**Product:** a two-wheeled robotic mouse, a self-running indoor toy for cats.

**Who needs it and why**
- Owners of indoor cats who are out or busy. The cat needs something that darts, turns and stops like prey.
- The owner should have to do no more than charge it, switch it on and clear off hair.

**Play**
- At least 1 m/s on hard floors, with reversing and turning on the spot; a fast and a slow mode.
- Wakes when nudged. Calls audibly when stuck or flat, and shows its state by a light.
- Keeps moving after a cat flips it on to its back.

**Size and mass**
- At rest and without its tail, at most 75 mm long, 60 mm wide and 45 mm high.
- At most 70 g.

**Power**
- Half an hour of fast play on a charge, at a mean draw of 1.5 W from a 3.7 V supply.
- Recharges in an hour from any USB-C lead. Plug bodies up to 12.35 x 6.5 mm must fit.

**Abuse**
- 100 N straight back on the nose (a crash or a foot).
- 100 N down on its back.
- 50 N pull on the tail.

**Environment**
- Indoors, 5 to 40 °C, among hair and dust.
- Hair that winds round moving parts can be cleared by hand, without tools.

**Volume and cost**
- 200,000 a year.
- Shop price about US$25, so a factory cost of at most US$7, packed.

**Open**
- Layout, drive, materials, processes and suppliers.

The designer's answer:

**What the brief comes down to**

- Starting: I ramp each start over 0.3 s. Reaching 1.36 m/s takes 0.060 kg x 1.36 / 0.3 = 0.27 N. On a 19.5 mm wheel radius that is 5.3 mN m, or 2.7 mN m a wheel.
- Energy: 1.5 W x 0.5 h = 0.75 Wh.
- A foot on its back puts 50 N on each wheel.

**Decisions**

1. **Two large wheels and no third support.** A castor or skid under the nose would keep the body steady, but a castor winds up hair and either is useless once the toy is flipped. I put 39 mm tyres on one axis and hang a body of 34 mm diameter between them. The tyres stand about 2.4 mm proud of the body above and below, so it rolls either way up. The price is that only gravity steadies the body.

2. **Motors side by side, facing opposite ways.** The drives are two 7 x 16 mm coreless motors. End to end they measure 32 mm from one shaft face to the other, where side by side they measure 22 mm. End to end, the toy would be 64 mm wide, over the limit of 60 mm. Side by side it is 54 mm.

3. **Three gear stages, 27 to 1.** Two stages of 3 to 1 would give at most 0.4 x 9 = 3.6 mN m at stall before losses, which leaves little over the 2.7 mN m of a start. Three stages give 18,000 / 27 = 667 rpm, or 1.36 m/s free. Stall torque is 0.4 x 27 x 0.65 = 7 mN m. I rate each drive at 3 mN m, with a 6 mN m peak. All stages use 9 and 27 teeth of module 0.3 on 5.4 mm centres. PA6 and acetal alternate, so no two meshing gears share a resin.

4. **Plain bearings under the tyre.** Each steel half-axle runs in two acetal bores, since ball bearings would eat into the US$7. The tyre's middle lies only 0.75 mm outside the middle of the outer bearing. With 50 N on the wheel, the inner bearing, 7.85 mm further in, takes only 50 x 0.75 / 7.85 = 4.8 N. The axle is stressed most at the outer end of its 1.6 mm part, 3.9 mm from that bearing's middle: 4.8 x 3.9 / 0.40 = 47 MPa, where 304 steel yields at about 205 MPa. The outer bore sees 55 / (2.5 x 2.1) = 10 MPa, against about 65 MPa for acetal.

5. **Wheels that pull off.** Hair gathers behind wheels. A drum on each flank reaches 4 mm into the wheel's hollow, with a ring gap of about 0.7 mm, which slows hair down. For what gets in, the hub snaps on to an acetal dog: a 4 mm hexagon drives it, and two sprung fingers hold it by 0.35 mm barbs. I estimate about 11 N, and at most 13 N, to pull it off. A screw would hold better but needs a tool.

6. **The nose is lamp and button.** A separate button would need its own opening in the shell. The translucent ABS nose slides 0.7 mm, and a silicone bumper passes the press to a 3 N switch. Then a shoulder meets the shells. By that point the bumper has put about 6 N on the switch, and the rest of a 100 N blow goes to the shells.

7. **The tail pulls on brass, not on rubber.** The braid is crimped in a brass sleeve whose 7 mm head lies behind the shells' wall, over a 5.1 mm hole. With its edge chamfer the head bears on 13.8 mm², so 50 N presses the ABS, which yields at about 40 MPa, with 3.6 MPa. The TPU ferrule outside only bends.

8. **A zinc keel in the belly.** The long nose needs a counterweight, and the centre of mass must hang below the axle. A die-casting fills the curved space round the motors and the charging socket. It uses up part of the 70 g.

9. **A high-rate cell.** A 200 mAh pouch holds 0.74 Wh. Charged at 1C it would take the full hour even if the current never tapered. At 0.26 A the same sum gives 46 minutes, so I choose a cell rated for 2C. It has 0.8 mm above it to swell, and a foam cushion before two stop walls.

10. **Charging from below.** Wheels cover the flanks and the tail takes the rear. The USB-C socket therefore hangs under the board and opens downward, in a 12.8 x 6.8 mm recess that admits the largest plug. The shell surrounds its mouth, so a plug doesn't lever on the board. Plugging in a live cable can make the 5 V ring to twice that or more, and a spike could break the charger and let the cell overheat. A suppressor under the board, beside the socket, therefore clamps the 5 V line at 10.3 V, and I choose a charger that stands 12 V.

11. **One board, no encoders.** It carries the charger, controller, two motor bridges, accelerometer, lamp, buzzer and switch. The nose switch wakes the toy, but the 0.6 N toy rolls away from a gentle nudge before the switch's 3 N. So the accelerometer wakes it too, at 1 m/s²: a nudge of 0.2 N gives 0.2 / 0.060 = 3.3 m/s². That costs up to 10 µA in standby, and is off once a long press has switched the toy off. Motor current shows a stall. At stall a motor draws 0.3 A on 3.7 V, so a fixed limit of 0.22 A would miss a stall below 0.22 / 0.3 = 73% of that voltage. The limit therefore falls with the motor's voltage: over 0.22 A at 3.7 V, or 0.11 A at half that, for 0.5 s cuts the motor. Speed is open-loop, for cost. Slots in the front screw bosses let the buzzer's sound out.

12. **Leads stay in the body.** Four motor leads and three cell leads plug in on top of the board. None crosses a turning joint.

**Making 200,000 a year**

- Shells, nose, hubs, hubcaps: moulded ABS, with draft from each piece's parting. Hub and cap share a resin so that solvent cement joins them.
- Gearbox frame, covers, dogs and gears: moulded acetal, with the pinion and second gear in PA6. Both drives use the same pieces.
- Tyres and ferrule: moulded TPU, the ferrule over the crimped braid.
- Axles: cold-headed stainless steel, then knurled. Turning 400,000 a year would waste steel and time.
- Tail crimp: headed brass. Keel: die-cast zinc. Bumper: pressed silicone. Cell pad and cushion: die-cut foam. Board: FR4, etched, placed and reflowed.
- Bought: motors, cell, gear pins, screws, connectors, switch, buzzer, suppressor and cord.

**Assembly**

1. Press pinions on motors and output gears on axles.
2. Fit motors, pins, gears and axles to the frame; screw on the covers; press on the dogs.
3. Crimp the tail and mould its ferrule.
4. Lay keel, gearbox, nose and tail in the lower shell.
5. Lower the board, which traps the nose. Plug in the motors, stick down the cell and plug it in.
6. Close the upper shell and drive four screws from below.
7. Snap on the finished wheels.

For service, the wheels come off by hand. Four screws open the body, and the cell and motors unplug.

**Check against the brief**

The larger cell that the half hour needs and the USB socket's CC resistors aren't in the model yet. They and the open weak spots below hold up its release.

| Target | Verdict |
|---|---|
| 75 x 60 x 45 mm | Met: 65 x 54 x 39 mm at rest; 74.5 mm long if the tail's ferrule is counted |
| 70 g | Met: 60 g |
| 1 m/s | To be tested: 1.36 m/s free |
| Reversing, turning on the spot, two modes | To be tested: each wheel has its own drive and bridge, which allows all of them |
| Waking, call, light | To be tested: a 0.2 N nudge gives 3.3 m/s², and the accelerometer wakes it at 1 m/s². Call and light to be tested too |
| Runs on after a flip | To be tested: the tyres still reach the floor, but the nose or tail drags |
| Half an hour at 1.5 W, 3.7 V | Missed by about 1%: 0.74 / 1.5 = 29.6 minutes, with no reserve for ageing. The cell must hold over 0.75 / 3.7 = 203 mAh, plus a reserve to be worked out; it takes more room and charging current |
| One-hour charge | To be tested: at least 46 minutes, and longer with the taper. For a C-to-C lead to give 5 V, the board needs a 5.1 kΩ resistor from each CC pin to ground; these aren't in the model yet |
| USB-C plug body | Met: 0.45 and 0.3 mm to spare |
| 100 N on the nose | To be tested; the shoulder spares the switch |
| 100 N on the back | To be tested: axle and outer bearing are lightly stressed, but shells, dogs, hubs and tyres are unproven |
| 50 N on the tail | To be tested: the head presses the wall with only 3.6 MPa, but the wall's bending and the crimp's grip are unproven |
| 5 to 40 °C, dust | To be tested; the charger works from 5 to 45 °C. Wear by dust in the unsealed outer bearings isn't known, and needs a running test |
| Hair cleared by hand | To be tested: the wheels pull off without tools, but the force is an estimate |
| US$7 | Not costed: pieces, assembly and packing must be priced before release. Shared drive pieces, plain bearings, headed axles, open-loop speed and no clutch serve it |

**Weak spots still open**

- There is no slip clutch. I estimate that the output gear yields at about 30 mN m, and a wheel stopped dead at full speed with the body pinned could exceed that. I must work out that torque, then strengthen the gear or add a clutch.
- Gravity rights the body with only about 0.9 mN m, against the 5.3 mN m of a start to full speed, so such starts rear it on to the ferrule and hard stops dip the nose. A longer ramp or a heavier, lower keel must reduce this.
- A determined cat may pull a wheel off at 11 N. The snap needs a catch that fingers can release but a plain pull can't.
- Knocked on to a hubcap, it may stay there. The dome's radius is 32.6 mm and the centre of mass is only 27 mm up. The hubcap must be reshaped so that the toy tips back on to its tyres.

**Weak spot to test before release**

- The stall threshold is unproven in slow mode and on a low cell. It must be tested in both modes.

design.py (build123d, millimetres) builds the pieces and their assembly, and ends with product, the parts list, where each made piece names the folder of its shop programs. Its other words: bodies: what moves as one, the first standing still; joins: how the copies of a body hold; joints: a tree, each at 0 in the pose drawn; holds_by: the pair that keeps a setting, or hand, or load; flexible: thin and springy; stops: copies that meet at the end of a range; couples: gears, screws, belts and cables; followers: pushed along until they touch; rolls: how it runs on the floor; cables: drawn only; order: each copy with the way it comes from, and how far; show: about six seconds of the product at work; set: formed after fitting; along: threaded on before the wire is fixed; bends: pressed aside as the other moves; yearly: how many are made in a year; spec: the ratings, loads, sizes and flows of such a product; drives: what moves each axis; tolerances: datums, sizes and fits that matter, by piece. Part 1 of 2:

FILE: design.py
"""Two-wheeled robotic mouse, a self-running cat toy.

The body's own frame has x toward the nose, y to the left and its origin midway between the wheels.
Each drive has a side frame, whose z runs outward along the axle from the body's middle; sizes that end in _W lie along it.
"""
import math
from functools import cache
from itertools import accumulate

from build123d import *


PITCH = 8
DRAFT = 1
FINE_DRAFT = 0.6
SLOPE = math.tan(math.radians(DRAFT))
FINE_SLOPE = math.tan(math.radians(FINE_DRAFT))
PLAY = 0.1
UP = (Align.CENTER, Align.CENTER, Align.MIN)
DOWN = (Align.CENTER, Align.CENTER, Align.MAX)

# Shells
EGG = [(-18, 0), (-16, 7.6), (-10, 14), (1, 17.1), (10, 15.7), (18, 13.1), (26, 10), (32, 7.1), (37, 4.1)]  # x, radius
TIP_X, TIP_BLEND = 36.1, 0.5
WALL = 1.3
DRUM_R = 13
DRUM_W = 19.3
DRUM_WALL = 1.2
DRUM_BLEND = 1
SEAM_GAP, SEAM_DEPTH = 0.12, 0.3
LIP_OUT, LIP_IN, LIP_H, LIP_LEAD = 0.72, 1.27, 0.6, 0.25  # under the skin, high, and its lead-in
NOSE_WALL_X = 33.1
TAIL_WALL_X = -16.2
FRONT_SCREW = (15.5, 3.8)
REAR_SCREW = (-11.8, 7.8)
FRONT_SEAT_Z, REAR_SEAT_Z = -1.2, -6.4
SEAT_T = 1.2
WELL_D = 3.6
FRONT_BOSS_D, REAR_BOSS_D = 5.7, 5.2
REAR_WELL_D, WELL_RUN_OUT, WELL_RUN_OUT_ANGLE = 3.4, 1.6, 150
SCREW_HOLE_D = 2
PORT_X, PORT_WIDTH, PORT_DEPTH = 1.5, 1.8, 6  # from the screw's axis
BOSS_D, PILOT_D, PILOT_DEPTH = 3.6, 1.35, 5.4  # for 1.7 mm thread-forming screws
RIB_T = 1
CLAMP_RIB_Y = 13.5
CELL_RIB_X, CELL_RIB_Y = -5, 4.5
CELL_STOP_Y, CELL_STOP_Z, CELL_STOP_LEAD = (2.6, 7.5), 1.6, 1
USB_X, USB_FLOOR_Z = -11.6, -9.4  # the charging recess opens downward, under the tail
USB_PLUG, USB_PLUG_R = (6.8, 12.8), 0.6  # room for the overmould of a USB Type-C plug, 6.5 x 12.35 at most
USB_WALL = 1

# Nose
NOSE_X, NOSE_D = 40, 11
NOSE_TRAVEL = 0.7  # it clicks at 0.45 +- 0.2, and the bumper takes the rest
STEM_W, STEM_H, STEM_R = 7.8, 4.3, 1
STEM_PLAY = 0.2
NOSE_FLANGE_D, NOSE_FLANGE_T, NOSE_FLANGE_LEAD = 9.2, 1.2, 0.3
PRONG_Y, PRONG_L, PRONG_T = 3.65, 2.6, 1.1
BUMPER_WIDTH, BUMPER_H, BUMPER_R, BUMPER_T = 5.7, 2.2, 0.9, 1.3
NIB_WIDTH, NIB_H = 2.4, 0.9
NOSE_CORE_W, NOSE_CORE_H, NOSE_CORE_X = 2, 1.9, 43.8

# Wheels
WHEEL_D, TYRE_WIDTH, TYRE_W = 39, 8.6, 19.2
RIM_R, RIM_IN_R, RIM_W = 14.8, 13.7, 15.3
TYRE_SEAT_L, TYRE_STRETCH = 2.6, 0.6  # the bore is 2% under the rim
TYRE_KEYS, TYRE_KEY_WIDTH, TYRE_KEY_DEPTH = 6, 3, 1.1
WEB_W, WEB_T = 20.4, 1.5
TONGUE_R = 13.3
CAP_SEAT_W, CAP_SEAT_WIDTH = 22.8, 1.4
CAP_R, CAP_EDGE_W, CAP_TOP_W = 14.9, 23.3, 27
CAP_BEVEL_R, CAP_BEVEL_W = 14.3, 23.7
CAP_T = 1.5
PEG_D, PEG_CIRCLE_R, PEG_BOSS_D, PEG_BOSS_W = 2, 8.5, 4, 23.6
SPIRAL_CENTRE = (-0.2, -0.4)
SPIRAL_START, SPIRAL_START_R, SPIRAL_PITCH, SPIRAL_TURNS = 100, 1.6, 3.5, 3.25
GROOVE_R, GROOVE_DEPTH = 0.7, 0.3
DOG_AF, DOG_PLAY = 4, 0.05
DOG_W, DOG_FLANGE_D = 19.6, 10
FINGER_Y, FINGER_WIDTH, FINGER_T, FINGER_END_W = 3.8, 2.6, 0.8, 25.1  # its outer face
FINGER_HEEL = 0.8  # ties a finger's root to the hexagon, inside the hub's slot
BARB, BARB_LAND = 0.4, 0.1  # both ramps slope; a hand pulls the wheel off with about 11 N, to clear hair
SOCKET_WALL, SOCKET_W = 1.4, 24.45
HUB_RIB_T, HUB_RIB_W = 0.9, 23.2

# Drives: three spur stages of 9 to 27 teeth, 27 to 1 in all
MODULE, PINION_TEETH, WHEEL_TEETH, SHIFT = 0.3, 9, 27, 0.3
DEDENDUM, ROOT_R = 1.25, 0.3  # modules
PRESSURE_ANGLE = 20
BACKLASH = 0.045  # all off the wheels' teeth, so that the pinions keep a tip land of 0.1
STAGE = WHEEL_TEETH / PINION_TEETH
CENTRES = MODULE * (PINION_TEETH + WHEEL_TEETH) / 2
RUNNING_PLAY, JOURNAL_PLAY = 0.05, 0.1  # in the small bores, and in the cover; with all of it taken up the contact ratio is 1.2
MOTOR_AT = (-3.9, -5.8)
MOTOR_D, MOTOR_L, MOTOR_SHAFT_D, MOTOR_SHAFT_L = 7, 16, 1, 3.5  # coreless motor 716
MOTOR_W = 11
MOTOR_RPM = 18000
MOTOR_GRIP = 0.1  # across three flats, which spring the tube
KEEPER_R, KEEPER_ANGLE, KEEPER_L, KEEPER_T = 2.7, 170, 2.4, 1.1  # the rib that keeps a motor in
PRESS, FINE_PRESS = 0.04, 0.02
PRESS_BAND = 0.03  # plus or minus, on the pinion's bore and the gear pins' seats
TUBE_D, TUBE_STOP_D, TUBE_STOP_T = 8.65, 5.6, 0.8
PLATE_W, FLOOR_W, COVER_W, COVER_T = 10.2, 11.3, 16.7, 1
CASE_R, CASE_TOP, CASE_WALL, CASE_BLEND = 11.5, 8.1, 0.9, 0.45
TIE_T, TIE_H = 2, 5.6  # the web that ties the two cases and tubes together
AXLE_W, AXLE_END_W = 9.9, 23.4
AXLE_PIVOT_D, AXLE_SEAT_D, AXLE_JOURNAL_D = 1.6, 2, 2.5  # the seats are knurled to 2.08
AXLE_COLLAR_D, AXLE_COLLAR_T = 3.4, 0.5
AXLE_CHAMFER = (0.3, 0.15)  # along, across
AXLE_RIB_WIDTH, AXLE_RIB_W, AXLE_RIB_Z, AXLE_RIB_LEAD = 4.8, 8.9, (-7, 5.2), 0.8
PIN_D, PIN_L, POST_D = 0.8, 6, 3.2  # dowel pin ISO 2338, thin enough to leave a wall under the pinions' teeth
FIRST_PIN_W, SECOND_PIN_W = 10.1, 11.4
PIN_HOLE_D, PIN_LEAD = 0.9, 0.1  # in the cover, which backs the pins' ends; the frame alone places them
GEAR_WIDTH = 1
FIRST_L, SECOND_L = 2.7, 3
THRUST_BOSS_D, THRUST_BOSS_H = 1.8, 0.2  # on the compound gear's pinion, within its length
END_PLAY = 0.2  # under the cover; with 0.1 over the frame's post a gear floats 0.3
PINION_W, FIRST_GEAR_W, SECOND_GEAR_W, OUTPUT_GEAR_W = 11.7, 11.8, 13.4, 14.9
PINION_L = 3.6
OUTPUT_WIDTH, OUTPUT_HUB_D, OUTPUT_L = 1.5, 3.8, 1.8
BEARING_D, BEARING_W, SHOULDER_D, SHOULDER_W = 5.6, 19.5, 7.6, 18
CASE_SCREWS = [(-8, -0.7), (6.5, 4.8)]
CASE_BOSS_D, CASE_PILOT_D, CASE_HOLE_D = 3, 1.1, 1.6  # for 1.4 mm thread-forming screws
CUP_D, CUP_BORE, CUP_W, CUP_SEAT_W = 4.7, 3, 15.7, 16.5
DOWELS = [(7.3, -6.8), (-7.8, 6.1)]  # the first, beside the gear pins, locates the cover; the second only clocks it
DOWEL_D, DOWEL_L, DOWEL_BOSS_D = 1.1, 1.2, 2.8
DOWEL_HOLE_D, DOWEL_SLOT_L, DOWEL_DEPTH, DOWEL_LEAD = 1.15, 1.5, 2.2, 0.125  # their seats in the frame

# Board, cell and keel
BOARD_T = 0.8
BOARD_EDGE = [(-14.8, 6), (-12.4, 9.7), (-9.4, 9.7), (-8.3, 8.6), (10.5, 8.6), (13.5, 11.2), (18.5, 11.2), (24, 9), (30.9, 5.6)]  # x, half width
BOARD_CORNER_R = 0.6
USB_SHELL, USB_MOUTH, USB_H, USB_DEPTH = (8.94, 3.16), (8.34, 2.56), 9.25, 6.2  # vertical USB Type-C receptacle, GCT USB4115
USB_STAKES, USB_STAKE_HOLE_D, USB_FOOT_H = (4.3, 4.8), 0.7, 0.9
SWITCH_X, SWITCH_BODY, SWITCH_BUTTON = 29.15, (2.9, 3.5, 1.35), (1.7, 0.8)
BUTTON_OUT, BUTTON_TRAVEL = 0.65, 0.2
BUZZER_AT, BUZZER_SIDE, BUZZER_H = (23.7, -1.6), 5, 2
SUPPRESSOR_X, SUPPRESSOR_BODY, SUPPRESSOR_FEET = -7, (1.8, 2.8, 1), (1, 3.7, 0.2)  # SOD-123FL, beside the USB socket
SOCKET_L, SOCKET_H, PLUG_H, PLUG_OUT, PLUG_IN = 4.25, 2.9, 1.9, 1.8, 3  # JST SH, 1.0 mm pitch
MOTOR_SOCKET, MOTOR_SOCKET_TURN = (18.5, 7.8), 15  # its mouth
CELL_SOCKET_X = 21
LEAD_D, LEAD_Y = 0.6, 9.35  # the motors' leads run between cell and gear case
CELL_X, CELL_L, CELL_WIDTH, CELL_T = -9, 20, 17, 8
CELL_GUARD = (2, 10, 4)  # its protection board
CELL_GAP = 0.6  # before the cushion
PAD_L, PAD_WIDTH, PAD_T, PAD_R, PAD_X = 20, 13, 1, 1.5, -0.6
CUSHION_H, CUSHION_WIDTH = 7, 16
CELL_Z = BOARD_T + PAD_T
KEEL_GAP = 0.1
KEEL_HALF_WIDTH, KEEL_FRONT_X, KEEL_STEP_X, KEEL_REAR_X = 10, 2.5, -5.5, -14.8
KEEL_TOP, KEEL_RELIEF = -8.8, 0.4
KEEL_SEAT_X, KEEL_SEAT_Y = -8.7, 5.2  # behind and outside these it bears on the board

# Tail
FERRULE_D, FERRULE_END_X = 5.2, -29
COLLAR_D, COLLAR_X, COLLAR_T = 6.2, -17.7, 1.5
FERRULE_SQUEEZE = 0.1  # in the shells' hole
CRIMP_D, CRIMP_L, CRIMP_HEAD_D, CRIMP_HEAD_T = 4, 5, 7, 1.1
CRIMP_OPEN_D, CRIMP_OPEN_BORE, CRIMP_NECK_L = 4.6, 3.9, 0.8  # the barrel is made open, to take the braid, and stays so at the head
CORD_D, CORD_RIBS, CORD_RIB_DEPTH, CORD_SECTIONS = 4.6, 10, 0.15, 48
CORD_END_D, CORD_MOUTH_D, CORD_MOUTH_L = 3.2, 3.9, 2  # the braid is squeezed in ferrule and crimp
CORD_BEAD_D, CORD_BEAD_T = 4.2, 0.5  # its end is melted into the crimp's countersink
CORD_PATH = [(-36, 2.5, 1), (-43.5, 11.5, 5.5), (-52.5, 21, 10.5), (-62.5, 26, 13.5), (-70.5, 28, 16.5), (-76, 30.5, 21.5), (-77.5, 36, 26),
             (-73.5, 43, 29.5), (-66.5, 51.5, 31.5), (-57.5, 60.5, 33), (-52, 67.5, 34.5), (-50.5, 73, 36.5), (-52.5, 78, 40), (-57, 79.5, 43)]
KNOT_D, KNOT_ENTRY = 6.8, (-0.9, -0.1, 0.4)
KNOT_LOOPS = [((-60.7, 77.9, 44.2), (-0.2, -0.15, 0.95), 2.4, 2.3), ((-59, 79.3, 44.4), (-0.8, -0.55, 0.2), 2, 1.8)]  # centre, axis, radius, half thickness
TASSEL_TOP = [(-60, 78.5, 46), (-63, 76.5, 50.5), (-68.5, 72.5, 53.5), (-75, 67.5, 55), (-82, 62, 59), (-93, 53, 65)]
TASSEL_BOTTOM = [(-61.5, 77.5, 43.5), (-65, 75, 46.5), (-71.5, 70, 47.5), (-80, 63, 49.5), (-91, 54.5, 51.5), (-107, 41.5, 54)]
TASSEL_ACROSS = (-0.6, 0.8, 0)
TASSEL_SPREAD = [1.7, 2.6, 3.6, 4.8, 6.5, 9]  # to each side
STRAND_D = [(0, 0.36), (0.1, 0.5), (0.25, 0.65), (0.45, 0.8), (0.65, 1), (0.85, 1), (1, 0.35)]
STRANDS = 56

RIGHT = Plane.XZ
LEFT = Plane(origin=(0, 0, 0), x_dir=(-1, 0, 0), z_dir=(0, 1, 0))
BODY = Location((0, 0, WHEEL_D / 2), (0, -PITCH, 0))


def polar(radius, angle):
    return radius * math.cos(math.radians(angle)), radius * math.sin(math.radians(angle))


def bearing(a, b):
    return math.degrees(math.atan2(b[1] - a[1], b[0] - a[0]))


def pair(x, y):
    return [(x, y), (x, -y)]


def mesh(wheel_at, wheel_angle, pinion_at):
    """How far a pinion is turned so that its teeth stand in the gaps of its wheel."""
    line = bearing(wheel_at, pinion_at)
    return line + 180 + 180 / PINION_TEETH - (wheel_angle - line) * STAGE


# The axle and the two gear pins make an equilateral triangle
FIRST_BEARING = bearing((0, 0), MOTOR_AT) + math.degrees(math.acos(math.hypot(*MOTOR_AT) / (2 * CENTRES)))
FIRST_AT, SECOND_AT = polar(CENTRES, FIRST_BEARING), polar(CENTRES, FIRST_BEARING + 60)
SECOND_TURN = mesh((0, 0), 0, SECOND_AT)
FIRST_TURN = mesh(SECOND_AT, SECOND_TURN, FIRST_AT)
PINION_TURN = mesh(FIRST_AT, FIRST_TURN, MOTOR_AT)
MOTOR_BACK_W = MOTOR_W - MOTOR_L
NOSE_FLANGE_X = NOSE_WALL_X - PLAY
NOSE_BACK_X = NOSE_FLANGE_X - NOSE_FLANGE_T
BUTTON_X = SWITCH_X + SWITCH_BODY[0] / 2 + BUTTON_OUT
AXLE_COLLAR_W = OUTPUT_GEAR_W + OUTPUT_L
CELL_STOP_X = CELL_X + CELL_L + PAD_T + CELL_GAP


def fair_curve(points, start, end):
    """A smooth curve through the points, with these directions at its ends."""
    points = [Vector(p) for p in points]
    run = [0, *accumulate((b - a).length for a, b in zip(points, points[1:]))]
    return Edge.make_spline(points, [Vector(start).normalized(), Vector(end).normalized()], parameters=run, scale=False)


@cache
def egg_curve(inset=0.0):
    """The body's outline in the XY plane, so far under the skin."""
    skin = fair_curve(EGG, (0, 1), (1, -0.7))
    if not inset:
        return skin
    steps = [k / 16 for k in range(17)]
    points = [skin @ t + (skin % t).cross(Vector(0, 0, 1)) * inset for t in steps]
    return fair_curve(points, skin % 0, skin % 1)


@cache
def egg(inset=0.0):
    """The body of revolution, so far under the skin."""
    curve = egg_curve(inset)
    tip = curve @ 1
    with BuildPart() as body:
        with BuildSketch(Plane(origin=(0, 0, 0), x_dir=(1, 0, 0), z_dir=(0, 1, 0))):
            with BuildLine():
                add(curve)
                Polyline(tip, (tip.X, 0), curve @ 0)
            make_face()
        revolve(axis=Axis.X)
    return body.part


def drafted_block(x0, x1, half_width, z0, z1, draft=DRAFT):
    """A block that stands on z0 and narrows toward z1."""
    with BuildPart() as block:
        with BuildSketch(Plane.XY.offset(z0)):
            with Locations(((x0 + x1) / 2, 0)):
                Rectangle(x1 - x0, 2 * half_width)
        extrude(amount=z1 - z0, taper=draft)
    return block.part


def split_block(x0, x1, half_width, z, reach, draft=DRAFT):
    """A block that narrows both ways from its parting at the height z."""
    with BuildPart() as block:
        add([drafted_block(x0, x1, half_width, z, z + way * reach, draft) for way in (1, -1)])
    return block.part


@cache
def half_body(inset=0.0, drum_inset=0.0, rear=-25, front=TIP_X, base=0.0):
    """The upper half of egg and drums, with drafted ends, from the height base up."""
    with BuildPart() as half:
        add(egg(inset))
        Cylinder(DRUM_R - drum_inset, 2 * DRUM_W + 4, rotation=(90, 0, -90))
        if not inset:
            drum = half.faces().filter_by(GeomType.CYLINDER)
            fillet([e for f in drum for e in f.edges() if e.geom_type == GeomType.BSPLINE], DRUM_BLEND)
        add(drafted_block(rear, front, DRUM_W - drum_inset - base * SLOPE, base, 20), mode=Mode.INTERSECT)
        if not inset:
            fillet([e for e in half.faces().sort_by(Axis.X)[-1].edges() if e.geom_type != GeomType.LINE], TIP_BLEND)
    return half.part


def room():
    return half_body(WALL, DRUM_WALL, TAIL_WALL_X, NOSE_WALL_X, -0.5)


@cache
def seam_outline(inset):
    """The outline in the parting plane, so far under the skin."""
    curve = egg_curve(inset)
    tip = curve @ 1
    with BuildSketch() as outline:
        with BuildLine():
            add(curve)
            Polyline(tip, (tip.X, 0), curve @ 0)
        make_face()
        mirror(about=Plane.XZ)
        Rectangle(2 * (DRUM_R - inset), 2 * (DRUM_W - inset))
        with Locations((TIP_X - inset, 0)):
            Rectangle(10, 20, align=(Align.MIN, Align.CENTER), mode=Mode.SUBTRACT)
    return outline.sketch


def seam_band(outer, inner, short):
    """The strip of the parting plane that the lip follows; it stops so far short of the tail, the nose and the drums."""
    with BuildSketch() as band:
        add(seam_outline(outer))
        add(seam_outline(inner), mode=Mode.SUBTRACT)
        with Locations((TAIL_WALL_X + short, 0)):
            Rectangle(NOSE_WALL_X - TAIL_WALL_X - 2 * short, 2 * DRUM_W, align=(Align.MIN, Align.CENTER), mode=Mode.INTERSECT)
        Rectangle(2 * (DRUM_R + short), 2 * DRUM_W, mode=Mode.SUBTRACT)
    return band.sketch


def seam_openings():
    """What is split between the shells: the nose's guide, the tail's hole and the seats of the gearbox."""
    with BuildPart() as openings:
        with BuildSketch(Plane.YZ.offset(NOSE_WALL_X - 1)):
            RectangleRounded(STEM_W + 2 * STEM_PLAY, STEM_H + 2 * STEM_PLAY, STEM_R + STEM_PLAY)
        extrude(amount=TIP_X - NOSE_WALL_X + 2)
        with Locations((TAIL_WALL_X - 1, 0, 0)):
            Cylinder((FERRULE_D - FERRULE_SQUEEZE) / 2, 3, rotation=(0, 90, 0))
        with Locations((0, DRUM_W - 0.5, 0), (0, 0.5 - DRUM_W, 0)):
            Cylinder(BEARING_D / 2 + PLAY / 4, 3, rotation=(90, 0, 0))
    return openings.part


def boss_ends():
    return [(x, y, BOARD_T) for x, y in pair(*FRONT_SCREW) + pair(*REAR_SCREW)]


def cell_stop(side):
    """A flat wall before the cell, which takes it by its cushion in a crash."""
    with BuildPart() as stop:
        with BuildSketch(Plane.XY.offset(CELL_STOP_Z)):
            with Locations((CELL_STOP_X, side * sum(CELL_STOP_Y) / 2)):
                Rectangle(RIB_T + 0.3, CELL_STOP_Y[1] - CELL_STOP_Y[0], align=(Align.MIN, Align.CENTER))
        extrude(amount=14, taper=-FINE_DRAFT)
        chamfer(stop.edges().group_by(Axis.Z)[0].sort_by(Axis.X)[0], CELL_STOP_LEAD * 0.7)
    return stop.part


def make_upper_shell():
    rebate, openings = seam_band(LIP_OUT - PLAY / 2, WALL + 0.5, 0.4), seam_openings()
    with BuildPart() as inside:
        # Screw bosses, which also press the board down
        with Locations(*boss_ends()):
            Cone(BOSS_D / 2, BOSS_D / 2 + 17 * FINE_SLOPE, 17, align=UP)
        # The rear ones are joined to the wall
        with BuildSketch(Plane.XY.offset(BOARD_T + 0.4)):
            for side, (x, y) in zip((1, -1), pair(*REAR_SCREW)):
                SlotCenterPoint(Vector(x, y) + polar(2, side * 140), (x, y), BOSS_D - 0.6)
        extrude(amount=10, taper=-FINE_DRAFT)
        # Ribs that hold the gearbox by its flats
        with BuildSketch(Plane.XY.offset(CASE_TOP)):
            with Locations(*pair(0, CLAMP_RIB_Y)):
                Rectangle(2 * DRUM_R, RIB_T)
        extrude(amount=8, taper=-FINE_DRAFT)
        # Ribs over the cell leave it room to swell, and its leads run between them
        with BuildSketch(Plane.XY.offset(CELL_Z + 1.1 * CELL_T)):
            with Locations(*pair(CELL_RIB_X, CELL_RIB_Y)):
                Rectangle(CELL_STOP_X + RIB_T / 2 - CELL_RIB_X, RIB_T, align=(Align.MIN, Align.CENTER))
        extrude(amount=7, taper=-FINE_DRAFT)
        add([cell_stop(side) for side in (1, -1)])
        add(half_body(WALL / 2, DRUM_WALL / 2), mode=Mode.INTERSECT)
    with BuildPart() as shell:
        add(half_body())
        add(room(), mode=Mode.SUBTRACT)
        extrude(rebate, amount=LIP_H + PLAY, dir=(0, 0, 1), mode=Mode.SUBTRACT)
        add(inside.part)
        with Locations(*[Location(end, (180, 0, 0)) for end in boss_ends()]):
            CounterSinkHole(PILOT_D / 2, PILOT_D / 2 + 0.3, PILOT_DEPTH)
        add(openings, mode=Mode.SUBTRACT)
    return shell.part


def screw_seats():
    return [(x, y, FRONT_SEAT_Z) for x, y in pair(*FRONT_SCREW)] + [(x, y, REAR_SEAT_Z) for x, y in pair(*REAR_SCREW)]


def screw_wells(depth=16):
    with BuildPart() as wells:
        with Locations(*screw_seats()):
            Cylinder(SCREW_HOLE_D / 2, SEAT_T, align=UP)
        with Locations(*screw_seats()[:2]):
            Cone(WELL_D / 2 + depth * FINE_SLOPE, WELL_D / 2, depth, align=DOWN)
        # The rear wells run out toward the tail, where they would leave a feather edge
        with BuildSketch(Plane.XY.offset(REAR_SEAT_Z)):
            for side, (x, y) in zip((1, -1), pair(*REAR_SCREW)):
                SlotCenterPoint(Vector(x, y) + polar(WELL_RUN_OUT / 2, side * WELL_RUN_OUT_ANGLE), (x, y), REAR_WELL_D)
        extrude(amount=-depth, taper=-FINE_DRAFT)
    return wells.part


def sound_ports():
    """Slots in the front bosses let the buzzer's sound out through the screw wells."""
    with BuildPart() as ports:
        with BuildSketch():
            with Locations(*pair(FRONT_SCREW[0] + PORT_X, FRONT_SCREW[1])):
                Rectangle(FRONT_BOSS_D / 2, PORT_WIDTH, align=(Align.MIN, Align.CENTER))
        extrude(amount=-PORT_DEPTH, taper=FINE_DRAFT)
    return ports.part


def usb_recess(depth=8):
    """Room for the plug; it runs across into the rear screws' wells, where a wall would be a feather edge."""
    with BuildPart() as recess:
        with BuildSketch(Plane.XY.offset(USB_FLOOR_Z)):
            with Locations((USB_X, 0)):
                RectangleRounded(*USB_PLUG, USB_PLUG_R)
            with Locations((REAR_SCREW[0], 0)):
                Rectangle(REAR_WELL_D + 0.4, 2 * REAR_SCREW[1] + 2 * REAR_WELL_D)
        extrude(amount=-depth, taper=-DRAFT)
    return recess.part


def usb_housing(gap=0.0, draft=FINE_DRAFT):
    """The floor and walls round the charging recess."""
    front = USB_X + USB_PLUG[0] / 2 + USB_WALL + gap
    return drafted_block(-20, front, USB_PLUG[1] / 2 + USB_WALL + gap, USB_FLOOR_Z + USB_WALL + gap, -18, -draft)


def usb_hole():
    """It holds the socket's mouth all round, so that a plug doesn't lever on the board."""
    length, width = (size + 2 * PLAY for size in USB_SHELL)
    with BuildPart() as hole:
        with BuildSketch(Plane.XY.offset(USB_FLOOR_Z)):
            with Locations((USB_X, 0)):
                SlotOverall(length, width, rotation=90)
        extrude(amount=USB_WALL)
        with BuildSketch(Plane.XY.offset(USB_FLOOR_Z + USB_WALL - 0.3)):
            with Locations((USB_X, 0)):
                SlotOverall(length, width, rotation=90)
        extrude(amount=0.3, taper=-40)
    return hole.part


def seam_lip():
    with BuildPart() as lip:
        extrude(seam_band(LIP_OUT, LIP_IN, 0.6), amount=LIP_H, dir=(0, 0, 1))
        flanks = lip.edges().group_by(Axis.Z)[-1].filter_by(GeomType.BSPLINE)
        chamfer([e for e in flanks if egg_curve(LIP_OUT).distance_to((e.center().X, abs(e.center().Y))) < PLAY], LIP_LEAD)
    return lip.part


def make_lower_shell():
    lip, openings = seam_lip(), seam_openings()
    outside, hollow, mid_wall = (mirror(s, Plane.XY) for s in (half_body(), room(), half_body(WALL / 2, DRUM_WALL / 2)))
    with BuildPart() as inside:
        for seats, d in ((screw_seats()[:2], FRONT_BOSS_D), (screw_seats()[2:], REAR_BOSS_D)):
            with Locations(*[(x, y, z + SEAT_T) for x, y, z in seats]):
                Cone(d / 2 + 17 * FINE_SLOPE, d / 2, 17, align=DOWN)
        add(usb_housing())
        # Both clear the gear cases and the rear motor's tube
        with Locations(RIGHT.offset(PLATE_W - PLAY), LEFT.offset(PLATE_W - PLAY)):
            Cylinder(CASE_R + 2 * PLAY, DRUM_W, align=UP, mode=Mode.SUBTRACT)
        with Locations(RIGHT * Pos(*MOTOR_AT)):
            Cylinder(TUBE_D / 2 + 2 * PLAY, 2 * PLATE_W, mode=Mode.SUBTRACT)
        add(mid_wall, mode=Mode.INTERSECT)
    with BuildPart() as shell:
        add(outside)
        add(hollow, mode=Mode.SUBTRACT)
        # Shadow line of the seam
        with BuildSketch():
            Rectangle(100, 60)
            add(seam_outline(SEAM_DEPTH), mode=Mode.SUBTRACT)
        extrude(amount=-SEAM_GAP, mode=Mode.SUBTRACT)
        add(lip)
        add(inside.part)
        add(screw_wells(), mode=Mode.SUBTRACT)
        add(sound_ports(), mode=Mode.SUBTRACT)
        add(usb_recess(), mode=Mode.SUBTRACT)
        add(usb_hole(), mode=Mode.SUBTRACT)
        add(openings, mode=Mode.SUBTRACT)
    return shell.part


def nose_cores(past=1):
    """The bumper's pocket, and two holes that hollow the nose; the web between them backs the bumper."""
    with BuildPart() as cores:
        with BuildSketch(Plane.YZ.offset(NOSE_CORE_X - NOSE_X)):
            with Locations((NOSE_CORE_W / 2 + 0.65, 0), (-NOSE_CORE_W / 2 - 0.65, 0)):
                RectangleRounded(NOSE_CORE_W, NOSE_CORE_H, 0.8)
        extrude(amount=NOSE_BACK_X - NOSE_CORE_X, taper=-FINE_DRAFT)
        with BuildSketch(Plane.YZ.offset(NOSE_BACK_X + BUMPER_T - NOSE_X)):
            RectangleRounded(BUMPER_WIDTH, BUMPER_H, BUMPER_R)
        extrude(amount=-BUMPER_T - past)
    return cores.part


def make_nose():
    shoulder = TIP_X + NOSE_TRAVEL + 0.01 - NOSE_X
    flange = NOSE_FLANGE_X - NOSE_X
    with BuildPart() as nose:
        Sphere(NOSE_D / 2, rotation=(0, 90, 0))
        add(split_block(shoulder, NOSE_D, NOSE_D, 0, NOSE_D), mode=Mode.INTERSECT)
        with BuildSketch(Plane.YZ.offset(flange - 0.2)):
            RectangleRounded(STEM_W, STEM_H, STEM_R)
        extrude(amount=-flange - 1)
        with BuildPart():
            with BuildSketch():
                Polygon((flange - 2, 0), (flange + 1, 0), (flange + 1, NOSE_FLANGE_D / 2 - NOSE_FLANGE_LEAD - 1), (flange - NOSE_FLANGE_LEAD, NOSE_FLANGE_D / 2),
                        (flange - 2, NOSE_FLANGE_D / 2), align=None)
            revolve(axis=Axis.X)
            add(split_block(flange - NOSE_FLANGE_T, flange, NOSE_D, 0, NOSE_D / 2), mode=Mode.INTERSECT)
        # Two prongs reach under the board, which keeps the nose in its seat while the shells are open
        with BuildSketch(Plane.XY.offset(-PLAY)):
            with Locations(*pair(NOSE_BACK_X - NOSE_X - PRONG_L, PRONG_Y)):
                Rectangle(PRONG_L + NOSE_FLANGE_T / 2, PRONG_T, align=(Align.MIN, Align.CENTER))
        extrude(amount=-PRONG_T, taper=DRAFT)
        add(nose_cores(), mode=Mode.SUBTRACT)
    return nose.part


def make_nose_bumper():
    """Silicone of 80 Shore A, about 12 N/mm. It lies on its back, nib up; the nib presses the switch."""
    with BuildPart() as bumper:
        with BuildSketch():
            RectangleRounded(BUMPER_H + 2 * PRESS, BUMPER_WIDTH + 2 * PRESS, BUMPER_R + PRESS)
        extrude(amount=BUMPER_T)
        with BuildSketch(Plane.XY.offset(BUMPER_T)):
            with Locations((-(BUMPER_H - NIB_H) / 2 + PLAY / 2, 0)):
                RectangleRounded(NIB_H, NIB_WIDTH, 0.3)
        extrude(amount=NOSE_BACK_X - BUTTON_X, taper=DRAFT)
    return bumper.part


def make_tyre():
    half = TYRE_WIDTH / 2
    with BuildPart() as tyre:
        with BuildSketch(Plane.XZ):
            with Locations((WHEEL_D / 2 - half, 0)):
                Circle(half)
            Rectangle(2 * RIM_R - TYRE_STRETCH, 2 * TYRE_WIDTH, mode=Mode.SUBTRACT)
            with Locations((0, CAP_SEAT_W - TYRE_W)):
                Rectangle(CAP_R, half, align=Align.MIN, mode=Mode.SUBTRACT)
            # The tongue that lies between hub and cap
            with Locations((TONGUE_R, WEB_W + WEB_T - TYRE_W)):
                Rectangle(RIM_R - TONGUE_R, CAP_SEAT_W - WEB_W - WEB_T, align=Align.MIN)
        revolve()
        with BuildSketch(Plane.XY.offset(WEB_W + WEB_T - TYRE_W)):
            with PolarLocations(TONGUE_R, TYRE_KEYS, 30):
                Rectangle(2 * TYRE_KEY_DEPTH, TYRE_KEY_WIDTH)
        extrude(amount=CAP_SEAT_W - WEB_W - WEB_T)
    return tyre.part


def make_hub():
    web, top, seat = WEB_W - TYRE_W, WEB_W + WEB_T - TYRE_W, CAP_SEAT_W - TYRE_W
    rim, ring, end = RIM_W - TYRE_W, TONGUE_R - PLAY, SOCKET_W - TYRE_W
    lean = (top - rim) * FINE_SLOPE
    with BuildPart() as hub:
        with BuildSketch(Plane.XZ):
            Polygon((0, web), (RIM_IN_R - lean, web), (RIM_IN_R, rim + 0.3), (RIM_IN_R + 0.3, rim), (RIM_R - lean, rim), (RIM_R, top - 0.5 - TYRE_SEAT_L),
                    (RIM_R, top - 0.5), (RIM_R - 0.5, top), (ring + PLAY / 2, top), (ring, seat), (ring - CAP_SEAT_WIDTH, seat),
                    (ring - CAP_SEAT_WIDTH - PLAY / 2, top), (0, top), align=None)
        revolve()
        # Notches for the tyre's keys
        with BuildSketch(Plane.XY.offset(top)):
            with PolarLocations(TONGUE_R, TYRE_KEYS, 30):
                Rectangle(4 * TYRE_KEY_DEPTH, TYRE_KEY_WIDTH + PLAY)
        extrude(amount=seat - top, mode=Mode.SUBTRACT)
        # Bosses for the cap's pegs, each tied to the socket by a rib
        with BuildSketch(Plane.XY.offset(top)):
            with PolarLocations(PEG_CIRCLE_R / 2, 3):
                Rectangle(PEG_CIRCLE_R, HUB_RIB_T)
        extrude(amount=HUB_RIB_W - TYRE_W - top)
        with BuildSketch(Plane.XY.offset(top)):
            with PolarLocations(PEG_CIRCLE_R, 3):
                Circle(PEG_BOSS_D / 2)
        extrude(amount=PEG_BOSS_W - TYRE_W - top)
        with Locations((0, 0, PEG_BOSS_W - TYRE_W)):
            with PolarLocations(PEG_CIRCLE_R, 3):
                CounterSinkHole(PEG_D / 2 + PLAY / 2, PEG_D / 2 + 0.35, PEG_BOSS_W - TYRE_W - top)
        with BuildSketch(Plane.XY.offset(top)):
            Circle(DOG_AF * 0.6 + SOCKET_WALL)
            RectangleRounded(FINGER_WIDTH + 2 * SOCKET_WALL, 2 * (FINGER_Y + SOCKET_WALL), 1)
        extrude(amount=end - top)
        with BuildSketch(Plane.XY.offset(web)):
            RegularPolygon((DOG_AF + DOG_PLAY) / 2, 6, major_radius=False)
            Rectangle(FINGER_WIDTH + 2 * PLAY, 2 * FINGER_Y + PLAY)
        extrude(amount=end - web, mode=Mode.SUBTRACT)
        chamfer([e for e in hub.edges().filter_by(GeomType.LINE) if abs(e.center().Z - web) < 0.01], 0.3)
        # Ramps on which the dog's barbs draw the hub down on to its flange
        with BuildSketch(Plane.YZ):
            with Locations((0, end)):
                Trapezoid(2 * (FINGER_Y + BARB), BARB, 45, rotation=180, align=(Align.CENTER, Align.MIN))
        extrude(amount=FINGER_WIDTH / 2 + PLAY, both=True, mode=Mode.SUBTRACT)
    return hub.part


DOME_R = (CAP_BEVEL_R**2 + (CAP_TOP_W - CAP_BEVEL_W) ** 2) / (2 * (CAP_TOP_W - CAP_BEVEL_W))


def dome_height(radius, under=0.0):
    """Height of the hubcap's dome over its seat."""
    return CAP_TOP_W - CAP_SEAT_W - DOME_R + math.sqrt((DOME_R - under) ** 2 - radius**2)


def spiral_groove():
    """A round groove that winds clockwise outward and runs out of the dome at both ends."""
    points, steps = [], round(SPIRAL_TURNS * 24)
    for k in range(steps + 1):
        turns = SPIRAL_TURNS * k / steps
        x, y, _ = Vector(SPIRAL_CENTRE) + Vector(polar(SPIRAL_START_R + SPIRAL_PITCH * turns, SPIRAL_START - 360 * turns))
        fade = max(0, 1 - turns / 0.35, 1 - (SPIRAL_TURNS - turns) / 0.25)
        points.append((x, y, dome_height(math.hypot(x, y)) + GROOVE_R - GROOVE_DEPTH + (GROOVE_DEPTH + PLAY) * fade**2))
    with BuildPart() as groove:
        with BuildLine():
            path = Spline(*points)
        with BuildSketch(Plane(path @ 0, x_dir=(0, 0, 1), z_dir=Vector((path % 0).X, (path % 0).Y))):
            Circle(GROOVE_R)
        sweep(path=path, binormal=None, is_frenet=False)
    return groove.part


def make_hubcap():
    """Of the hub's own resin; solvent cement fuses its skirt and pegs to the hub."""
    inner_r = TONGUE_R - PLAY - CAP_SEAT_WIDTH
    with BuildPart() as cap:
        with BuildSketch(Plane.XZ):
            with BuildLine():
                TangentArc((0, dome_height(0)), (CAP_BEVEL_R, CAP_BEVEL_W - CAP_SEAT_W), tangent=(1, 0))
                Polyline((CAP_BEVEL_R, CAP_BEVEL_W - CAP_SEAT_W), (CAP_R, CAP_EDGE_W - CAP_SEAT_W), (CAP_R - 0.03, 0), (inner_r + 0.1, 0),
                         (inner_r, dome_height(inner_r, CAP_T)))
                TangentArc((0, dome_height(0, CAP_T)), (inner_r, dome_height(inner_r, CAP_T)), tangent=(1, 0))
                Line((0, dome_height(0, CAP_T)), (0, dome_height(0)))
            make_face()
        revolve()
        with Locations((0, 0, WEB_W + WEB_T + PLAY - CAP_SEAT_W)):
            with PolarLocations(PEG_CIRCLE_R, 3):
                Cylinder(PEG_D / 2, dome_height(PEG_CIRCLE_R, CAP_T / 2) + CAP_SEAT_W - WEB_W - WEB_T - PLAY, align=UP)
        chamfer(cap.edges().group_by(Axis.Z)[0], 0.3)
        add(spiral_groove(), mode=Mode.SUBTRACT)
    return cap.part


def make_drive_dog():
    """The hexagon drives the wheel; two sprung fingers hold it on the flange, so that it doesn't rock."""
    flange, end, tip = WEB_W - DOG_W, SOCKET_W - DOG_W, FINGER_END_W - DOG_W
    heel, crest = flange + FINGER_HEEL, end - PLAY / 2
    with BuildPart() as dog:
        with BuildSketch():
            Circle(DOG_FLANGE_D / 2)
            Rectangle(DOG_FLANGE_D + 1, 2 * FINGER_Y, mode=Mode.INTERSECT)
        extrude(amount=flange)
        with BuildSketch():
            RegularPolygon(DOG_AF / 2, 6, major_radius=False)
        extrude(amount=end)
        chamfer(dog.edges().group_by(Axis.Z)[-1], 0.4)
        with BuildSketch(Plane.YZ):
            Polygon((DOG_AF / 4, flange), (FINGER_Y, flange), (FINGER_Y, crest - BARB), (FINGER_Y + BARB, crest), (FINGER_Y + BARB, crest + BARB_LAND),
                    (FINGER_Y + PLAY, tip), (FINGER_Y - FINGER_T + PLAY, tip), (FINGER_Y - FINGER_T, heel + 0.3), (FINGER_Y - FINGER_T - 0.3, heel),
                    (DOG_AF / 4, heel), align=None)
            mirror(about=Plane.YZ)
        extrude(amount=FINGER_WIDTH / 2, both=True)
        with Locations(Plane.XY.rotated((180, 0, 0))):
            CounterSinkHole((AXLE_SEAT_D - PRESS) / 2, AXLE_SEAT_D / 2 + PLAY, AXLE_END_W + PLAY - DOG_W)
    return dog.part


def axle_profile():
    """Radius and height, from the inner end. Gear and dog go on from opposite ends, each over its own knurl only and up to a shoulder;
    the journal is wider than the knurls, and the collar bears on the cover when a wheel is pulled off."""
    pivot, seat, journal, collar = (d / 2 for d in (AXLE_PIVOT_D, AXLE_SEAT_D, AXLE_JOURNAL_D, AXLE_COLLAR_D))
    along, across = AXLE_CHAMFER
    corners = [(0, AXLE_W), (pivot - across, AXLE_W), (pivot, AXLE_W + along), (pivot, OUTPUT_GEAR_W - 0.4), (seat, OUTPUT_GEAR_W), (seat, AXLE_COLLAR_W),
               (collar, AXLE_COLLAR_W), (collar, AXLE_COLLAR_W + AXLE_COLLAR_T), (journal, AXLE_COLLAR_W + AXLE_COLLAR_T), (journal, DOG_W), (seat, DOG_W),
               (seat, AXLE_END_W - along), (seat - across, AXLE_END_W), (0, AXLE_END_W)]
    return [(round(r, 3), round(w - AXLE_W, 3)) for r, w in corners]


def make_axle():
    with BuildPart() as axle:
        with BuildSketch(Plane.XZ):
            Polygon(*axle_profile(), align=None)
        revolve()
    return axle.part

@cache
def gear_outline(teeth, shift, thinning=0.0):
    """Involute teeth with rounded roots, the first on +x."""
    alpha, pitch_r = math.radians(PRESSURE_ANGLE), MODULE * teeth / 2
    base_r, tip_r, root_r = pitch_r * math.cos(alpha), pitch_r + MODULE * (1 + shift), pitch_r - MODULE * (DEDENDUM - shift)
    thickness = MODULE * (math.pi / 2 + 2 * shift * math.tan(alpha)) - thinning

    def half_angle(r):
        at = math.acos(min(base_r / r, 1))
        return math.degrees(thickness / (2 * pitch_r) + math.tan(alpha) - alpha - math.tan(at) + at)

    flank = [base_r + (tip_r - base_r) * t for t in (0, 0.1, 0.3, 0.6, 1)]
    with BuildSketch() as outline:
        with BuildLine():
            for k in range(teeth):
                at, step = 360 * k / teeth, 360 / teeth
                for side in (-1, 1):
                    Line(polar(root_r, at + side * half_angle(base_r)), polar(base_r, at + side * half_angle(base_r)))
                    Spline(*[polar(r, at + side * half_angle(r)) for r in flank])
                Line(polar(tip_r, at - half_angle(tip_r)), polar(tip_r, at + half_angle(tip_r)))
                ThreePointArc(*[polar(root_r, at + turn) for turn in (half_angle(base_r), step / 2, step - half_angle(base_r))])
        make_face()
        fillet([v for v in outline.vertices() if math.hypot(v.X, v.Y) < root_r + 0.01], ROOT_R * MODULE)
    return outline.sketch


def pinion_teeth():
    return gear_outline(PINION_TEETH, SHIFT)


def wheel_teeth():
    return gear_outline(WHEEL_TEETH, -SHIFT, BACKLASH)


def make_pinion():
    """Its bore is blind, and stops it on the shaft's end."""
    with BuildPart() as pinion:
        extrude(pinion_teeth(), amount=PINION_L, dir=(0, 0, 1))
        with Locations(Plane.XY.rotated((180, 0, 0))):
            CounterSinkHole((MOTOR_SHAFT_D - PRESS) / 2, MOTOR_SHAFT_D / 2 + 0.15, MOTOR_W + MOTOR_SHAFT_L - PINION_W)
    return pinion.part


def wheel_and_pinion(length, boss_h=0.0):
    """Its back is flat, so that the gate is trimmed flush, and runs on a post of the frame."""
    wheel = wheel_teeth()
    pinion = Pos(0, 0, GEAR_WIDTH) * pinion_teeth()
    with BuildPart() as gear:
        extrude(wheel, amount=GEAR_WIDTH, dir=(0, 0, 1))
        extrude(pinion, amount=length - boss_h - GEAR_WIDTH, dir=(0, 0, 1))
        if boss_h:
            with Locations((0, 0, length)):
                Cylinder(THRUST_BOSS_D / 2, boss_h, align=DOWN)
        with Locations(Plane.XY.rotated((180, 0, 0))):
            CounterSinkHole((PIN_D + RUNNING_PLAY) / 2, PIN_D / 2 + 0.15)
    return gear.part


def make_compound_gear():
    """A boss bears on the cover's post, and keeps the pinion's teeth clear of the output gear, which runs over them."""
    return wheel_and_pinion(FIRST_L, THRUST_BOSS_H)


def make_second_gear():
    """Its longer pinion takes the output gear's whole face."""
    return wheel_and_pinion(SECOND_L)


def make_output_gear():
    with BuildPart() as gear:
        extrude(wheel_teeth(), amount=OUTPUT_WIDTH, dir=(0, 0, 1))
        Cylinder(OUTPUT_HUB_D / 2, OUTPUT_L, align=UP)
        with Locations((0, 0, OUTPUT_L)):
            CounterSinkHole((AXLE_SEAT_D - PRESS) / 2, AXLE_SEAT_D / 2 + 0.15)
    return gear.part


def case_outline(inset=0.0):
    """A gear case is round to suit its drum, with a flat on top that clocks it."""
    with BuildSketch() as outline:
        Circle(CASE_R - inset)
        with Locations((0, CASE_TOP - inset)):
            Rectangle(2 * CASE_R, CASE_R, align=(Align.CENTER, Align.MIN), mode=Mode.SUBTRACT)
    return outline.sketch


def post_outline(pin_at, wheel_at):
    """A post round a gear pin, relieved where the neighbouring wheel runs past."""
    with BuildSketch() as outline:
        with Locations(pin_at):
            Circle(POST_D / 2)
        with Locations(wheel_at):
            Circle(MODULE * (WHEEL_TEETH / 2 + 1 - SHIFT) + 2 * PLAY, mode=Mode.SUBTRACT)
    return outline.sketch


def between_cases():
    """The space between the two gear cases; their backs lean from the motors' height."""
    return split_block(-40, 40, PLATE_W, MOTOR_AT[1], 40, -FINE_DRAFT)


def motor_seat():
    """In the side frame: the bore whose three flats grip a motor, with its lead-in and the hole for the leads."""
    with BuildPart() as seat:
        with BuildSketch(Plane.XY.offset(FLOOR_W)):
            with Locations(MOTOR_AT):
                Circle((MOTOR_D + PLAY) / 2)
                RegularPolygon((MOTOR_D - MOTOR_GRIP) / 2, 3, major_radius=False, rotation=60, mode=Mode.INTERSECT)
        extrude(amount=MOTOR_BACK_W - FLOOR_W)
        with Locations((*MOTOR_AT, FLOOR_W)):
            Cylinder(MOTOR_D / 2 + PLAY, CASE_BLEND, align=UP)
            Cone(MOTOR_D / 2 - PLAY, MOTOR_D / 2 + PLAY, 0.4, align=DOWN)
            Cylinder(TUBE_STOP_D / 2, FLOOR_W - MOTOR_BACK_W + TUBE_STOP_T + 0.5, align=DOWN)
    return seat.part


def dowel_slot():
    """In the side frame: the second dowel's seat, with its lead-in. It points at the first, so that frame and cover may shrink unequally."""
    mouth = Location((*DOWELS[1], COVER_W), (0, 0, bearing(*DOWELS)))
    with BuildPart() as slot:
        with BuildSketch(mouth):
            SlotOverall(DOWEL_SLOT_L, DOWEL_HOLE_D)
        extrude(amount=-DOWEL_DEPTH)
        with BuildSketch(mouth):
            SlotOverall(DOWEL_SLOT_L + 2 * DOWEL_LEAD, DOWEL_HOLE_D + 2 * DOWEL_LEAD)
        extrude(amount=-DOWEL_LEAD, taper=45)
    return slot.part


def gear_case():
    """In the side frame: one gear case, without its motor's tube and the holes that reach behind the floor."""
    with BuildPart() as case:
        extrude(Pos(0, 0, PLATE_W) * case_outline(), amount=COVER_W - PLATE_W, taper=FINE_DRAFT)
        extrude(Pos(0, 0, FLOOR_W) * case_outline(CASE_WALL - 0.02), amount=COVER_W - FLOOR_W, taper=-FINE_DRAFT, mode=Mode.SUBTRACT)
        fillet(case.edges().filter_by_position(Axis.Z, FLOOR_W - PLAY, FLOOR_W + PLAY), CASE_BLEND)
        with Locations(*[(*p, CUP_W) for p in CASE_SCREWS]):
            Cone(CASE_BOSS_D / 2 + 0.05, CASE_BOSS_D / 2, CUP_W - FLOOR_W, align=DOWN)
            CounterSinkHole(CASE_PILOT_D / 2, CASE_PILOT_D / 2 + 0.2, CUP_W - FLOOR_W - 0.5)
        with Locations(*[(*p, COVER_W) for p in DOWELS]):
            Cone(DOWEL_BOSS_D / 2 + 0.06, DOWEL_BOSS_D / 2, COVER_W - FLOOR_W, align=DOWN)
        with Locations((*DOWELS[0], COVER_W)):
            CounterSinkHole(DOWEL_HOLE_D / 2, DOWEL_HOLE_D / 2 + DOWEL_LEAD, DOWEL_DEPTH)
        add(dowel_slot(), mode=Mode.SUBTRACT)
        with Locations((*FIRST_AT, FLOOR_W)):
            Cylinder(POST_D / 2, FIRST_GEAR_W - PLAY - FLOOR_W, align=UP)
        extrude(Pos(0, 0, FLOOR_W) * post_outline(SECOND_AT, FIRST_AT), amount=SECOND_GEAR_W - PLAY - FLOOR_W)
    return case.part


def case_holes():
    """In the side frame: the seats of the gear pins, and the axle's inner bearing. This goes right through, so that an anvil backs the axle as its dog is pressed on."""
    with BuildPart() as holes:
        for at, d, floor, mouth in (((0, 0), AXLE_PIVOT_D + RUNNING_PLAY, AXLE_RIB_W - 0.5, FLOOR_W),
                                    (FIRST_AT, PIN_D - FINE_PRESS, FIRST_PIN_W, FIRST_GEAR_W - PLAY),
                                    (SECOND_AT, PIN_D - FINE_PRESS, SECOND_PIN_W, SECOND_GEAR_W - PLAY)):
            with Locations((*at, mouth)):
                Cylinder(d / 2, mouth - floor, align=DOWN)
                Cone(d / 2, d * 0.6, d * 0.1, align=DOWN)
    return holes.part


def axle_rib():
    """Stands behind the left axle's bearing; it also guides the board and the cell down into place."""
    half = (PLATE_W + 0.5 - AXLE_RIB_W) / 2
    with BuildPart() as rib:
        with Locations((0, AXLE_RIB_W + half)):
            add([drafted_block(-AXLE_RIB_WIDTH / 2, AXLE_RIB_WIDTH / 2, half, MOTOR_AT[1], z, FINE_DRAFT) for z in AXLE_RIB_Z])
        chamfer(rib.edges().group_by(Axis.Z)[-1].sort_by(Axis.Y)[0], AXLE_RIB_LEAD)
    return rib.part


def make_gearbox_frame():
    case, space, seat, holes = gear_case(), between_cases(), motor_seat(), case_holes()
    tube_end = MOTOR_BACK_W - TUBE_STOP_T
    with BuildPart() as frame:
        add([side * case for side in (RIGHT, LEFT)])
        add(space, mode=Mode.SUBTRACT)
        for side, way in ((RIGHT, -1), (LEFT, 1)):
            with BuildPart():
                add(side * Pos(*MOTOR_AT, tube_end) * Solid.make_cylinder(TUBE_D / 2, PLATE_W + 0.5 - tube_end))
                add(Pos(0, way * (tube_end + 10), 0) * split_block(-20, 20, 10, MOTOR_AT[1], TUBE_D), mode=Mode.INTERSECT)
            add(Rot(0, 0, 90 - 90 * way) * axle_rib())
        add(split_block(-TIE_T / 2, TIE_T / 2, PLATE_W + 0.5, MOTOR_AT[1], TIE_H / 2, FINE_DRAFT))
        add([side * cut for side in (RIGHT, LEFT) for cut in (seat, holes)], mode=Mode.SUBTRACT)
    return frame.part


def make_gearbox_cover():
    hub_end, first_end, second_end = (w + END_PLAY - COVER_W for w in (AXLE_COLLAR_W + AXLE_COLLAR_T, FIRST_GEAR_W + FIRST_L, SECOND_GEAR_W + SECOND_L))
    with BuildPart() as cover:
        extrude(case_outline(0.07), amount=COVER_T, taper=DRAFT)
        Cylinder(SHOULDER_D / 2, SHOULDER_W - COVER_W, align=UP)
        Cylinder(BEARING_D / 2, BEARING_W - COVER_W, align=UP)
        chamfer(cover.edges().group_by(Axis.Z)[-1], 0.3)
        with Locations(*DOWELS):
            Cylinder(DOWEL_D / 2, DOWEL_L, align=DOWN)
        chamfer(cover.edges().group_by(Axis.Z)[0], 0.15)
        with Locations(*CASE_SCREWS):
            Cylinder(CUP_D / 2, COVER_W - CUP_W, align=DOWN)
        with Locations(*[(*p, COVER_T) for p in CASE_SCREWS]):
            CounterBoreHole(CASE_HOLE_D / 2, CUP_BORE / 2, COVER_W + COVER_T - CUP_SEAT_W)
        with BuildSketch(Plane.XY.offset(MOTOR_W + END_PLAY - COVER_W)):
            with Locations(Vector(MOTOR_AT) + polar(KEEPER_R, KEEPER_ANGLE)):
                SlotOverall(KEEPER_L, KEEPER_T, rotation=KEEPER_ANGLE + 90)
        extrude(amount=COVER_W - MOTOR_W - END_PLAY, taper=-FINE_DRAFT)
        # Posts that hold the compound gears down and take the pins' ends
        for at, end, depth in ((FIRST_AT, first_end, FIRST_PIN_W + PIN_L + PLAY - COVER_W - first_end), (SECOND_AT, second_end, None)):
            extrude(post_outline(at, (0, 0)), amount=end)
            with Locations(Location((*at, end), (180, 0, 0))):
                CounterSinkHole(PIN_HOLE_D / 2, PIN_HOLE_D / 2 + PIN_LEAD, depth)
        Cylinder(OUTPUT_HUB_D / 2 + 2 * PLAY, hub_end, align=UP, mode=Mode.SUBTRACT)
        with Locations(Location((0, 0, hub_end), (180, 0, 0))):
            CounterSinkHole((AXLE_JOURNAL_D + JOURNAL_PLAY) / 2, AXLE_JOURNAL_D / 2 + 0.15)
    return cover.part


def keel_blank():
    """The inside of the belly, trimmed to the keel's plan."""
    with BuildPart() as blank:
        add(mirror(egg(WALL + KEEL_GAP), Plane.XY))
        add(drafted_block(KEEL_REAR_X, KEEL_FRONT_X, KEEL_HALF_WIDTH, 0, -20, 1.5), mode=Mode.INTERSECT)
    return blank.part


def rear_cradle():
    """Room for the rear motor's tube, which ends short of the left gear case."""
    cradle = TUBE_D / 2 + KEEL_GAP
    back = MOTOR_AT[0] - cradle
    with BuildPart() as room:
        with BuildSketch(Plane.XZ):
            Polygon((back, MOTOR_AT[1] - 0.4), (MOTOR_AT[0], KEEL_TOP), (MOTOR_AT[0], 1), (back - 0.2, 1), align=None)
            with Locations(MOTOR_AT):
                Circle(cradle)
        extrude(amount=12, both=True)
        with Locations((0, TUBE_STOP_T - MOTOR_BACK_W + KEEL_GAP - 10)):
            add(drafted_block(-20, 20, 10, MOTOR_AT[1] - cradle - 1, 1, -1.5), mode=Mode.INTERSECT)
    return room.part


def keel_hollows():
    """From above: cradles for the motors' tubes, and room for the leads, the board's parts, the socket and the screws."""
    with BuildPart() as hollows:
        with BuildSketch(Plane.XZ):
            Polygon((KEEL_STEP_X, KEEL_TOP), (20, KEEL_TOP), (20, 1), (KEEL_STEP_X - 0.3, 1), align=None)
            with Locations((-MOTOR_AT[0], MOTOR_AT[1])):
                Circle(TUBE_D / 2 + KEEL_GAP)
        extrude(amount=12, both=True)
        add(rear_cradle())
        add(drafted_block(KEEL_SEAT_X, 0, 12, MOTOR_AT[1] + TUBE_D / 2, 1, -15))
        add(drafted_block(-20, 0, KEEL_SEAT_Y, -KEEL_RELIEF, 1, -15))
        add(drafted_block(-20, 0, USB_STAKES[1] / 2 + 0.8, -USB_FOOT_H - KEEL_RELIEF, 1, -15))
        with BuildSketch(Plane.XY.offset(USB_FLOOR_Z)):
            with Locations((USB_X, 0)):
                SlotOverall(*(size + 2 * PLAY for size in USB_SHELL), rotation=90)
        extrude(amount=-USB_FLOOR_Z, taper=-1.5)
        with BuildSketch(Plane.XY.offset(REAR_SEAT_Z + SEAT_T)):
            with Locations(*pair(REAR_SCREW[0] - 2, REAR_SCREW[1] + 2)):
                RectangleRounded(4 + SCREW_HOLE_D, 4 + SCREW_HOLE_D, SCREW_HOLE_D / 2)
        extrude(amount=-REAR_SEAT_Z, taper=-1.5)
    return hollows.part


def keel_seats():
    """From below: pockets that sit on the lower shell's rear bosses and clear the charging recess."""
    with BuildPart() as seats:
        with BuildSketch(Plane.XY.offset(REAR_SEAT_Z + SEAT_T)):
            for side, (x, y) in zip((1, -1), pair(*REAR_SCREW)):
                SlotCenterPoint(Vector(x, y) + polar(3, side * WELL_RUN_OUT_ANGLE), (x, y), REAR_BOSS_D + 2 * KEEL_GAP)
            with Locations((USB_X + USB_SHELL[1] / 4, 0)):
                Rectangle(10, 2 * REAR_SCREW[1], align=(Align.MAX, Align.CENTER))
        extrude(amount=-12, taper=-1.5)
        add(usb_housing(KEEL_GAP, 1.5))
    return seats.part


def make_keel_weight():
    """Balances the long nose and hangs the centre of mass below the axle; the rear screws clamp it under the board."""
    with BuildPart() as weight:
        add(keel_blank())
        add(keel_hollows(), mode=Mode.SUBTRACT)
        add(keel_seats(), mode=Mode.SUBTRACT)
    return weight.part


def board_outline():
    with BuildSketch() as outline:
        Polygon(*[(x, -y) for x, y in BOARD_EDGE], *BOARD_EDGE[::-1], align=None)
        fillet(outline.vertices(), BOARD_CORNER_R)
        # The rear screws pass through slots
        with Locations(*pair(REAR_SCREW[0], REAR_SCREW[1] + 2)):
            SlotCenterToCenter(4, SCREW_HOLE_D, rotation=90, mode=Mode.SUBTRACT)
        horns = [v for v in outline.vertices() if abs(abs(v.X - REAR_SCREW[0]) - SCREW_HOLE_D / 2) < 0.01 and abs(v.Y) > REAR_SCREW[1] + PLAY]
        fillet(horns, BOARD_CORNER_R / 2)
    return outline.sketch


def make_board():
    with BuildPart() as board:
        extrude(board_outline(), amount=BOARD_T, dir=(0, 0, 1))
        with Locations(*pair(*FRONT_SCREW)):
            Hole(SCREW_HOLE_D / 2)
        with Locations((USB_X, 0)):
            with GridLocations(*USB_STAKES, 2, 2):
                Hole(USB_STAKE_HOLE_D / 2)
    return board.part


def foam_pad(length, width):
    with BuildPart() as pad:
        with BuildSketch():
            RectangleRounded(length, width, PAD_R)
        extrude(amount=PAD_T)
    return pad.part


def make_cell_pad():
    return foam_pad(PAD_L, PAD_WIDTH)


def make_cell_cushion():
    """Sticks on the pouch's plain front end."""
    return foam_pad(CUSHION_H, CUSHION_WIDTH)


def crimp_profile():
    """Radius and height, from the face that bears on the shells' wall toward the head."""
    bore, barrel, head, open_bore = CORD_END_D / 2, CRIMP_D / 2, CRIMP_HEAD_D / 2, CRIMP_OPEN_BORE / 2
    return [(bore, -CRIMP_NECK_L), (bore, -CRIMP_L), (barrel, -CRIMP_L), (barrel, -CRIMP_NECK_L), (CRIMP_OPEN_D / 2, 0), (head - 0.2, 0), (head, 0.2),
            (head, CRIMP_HEAD_T - 0.2), (head - 0.2, CRIMP_HEAD_T), (CORD_BEAD_D / 2, CRIMP_HEAD_T), (open_bore, CRIMP_HEAD_T - CORD_BEAD_T), (open_bore, 0)]


def make_tail_crimp():
    """Crimped on the braid. Its head is wider than the hole in the shells, and takes the tail's pull straight to their wall."""
    with BuildPart() as crimp:
        with BuildSketch(Plane.XZ):
            Polygon(*crimp_profile(), align=None)
        revolve()
    return crimp.part


def ferrule_core(past=0.0):
    """The braid and the crimp's barrel, as they lie in the ferrule."""
    with BuildPart() as core:
        add(cord_end(past))
        with Locations(Plane.YZ.offset(TAIL_WALL_X - CRIMP_L)):
            Cylinder(CRIMP_D / 2, CRIMP_L + past, align=UP)
        with Locations(Plane.YZ.offset(TAIL_WALL_X)):
            Cone(CRIMP_D / 2, CRIMP_OPEN_D / 2, CRIMP_NECK_L, align=DOWN)
    return core.part
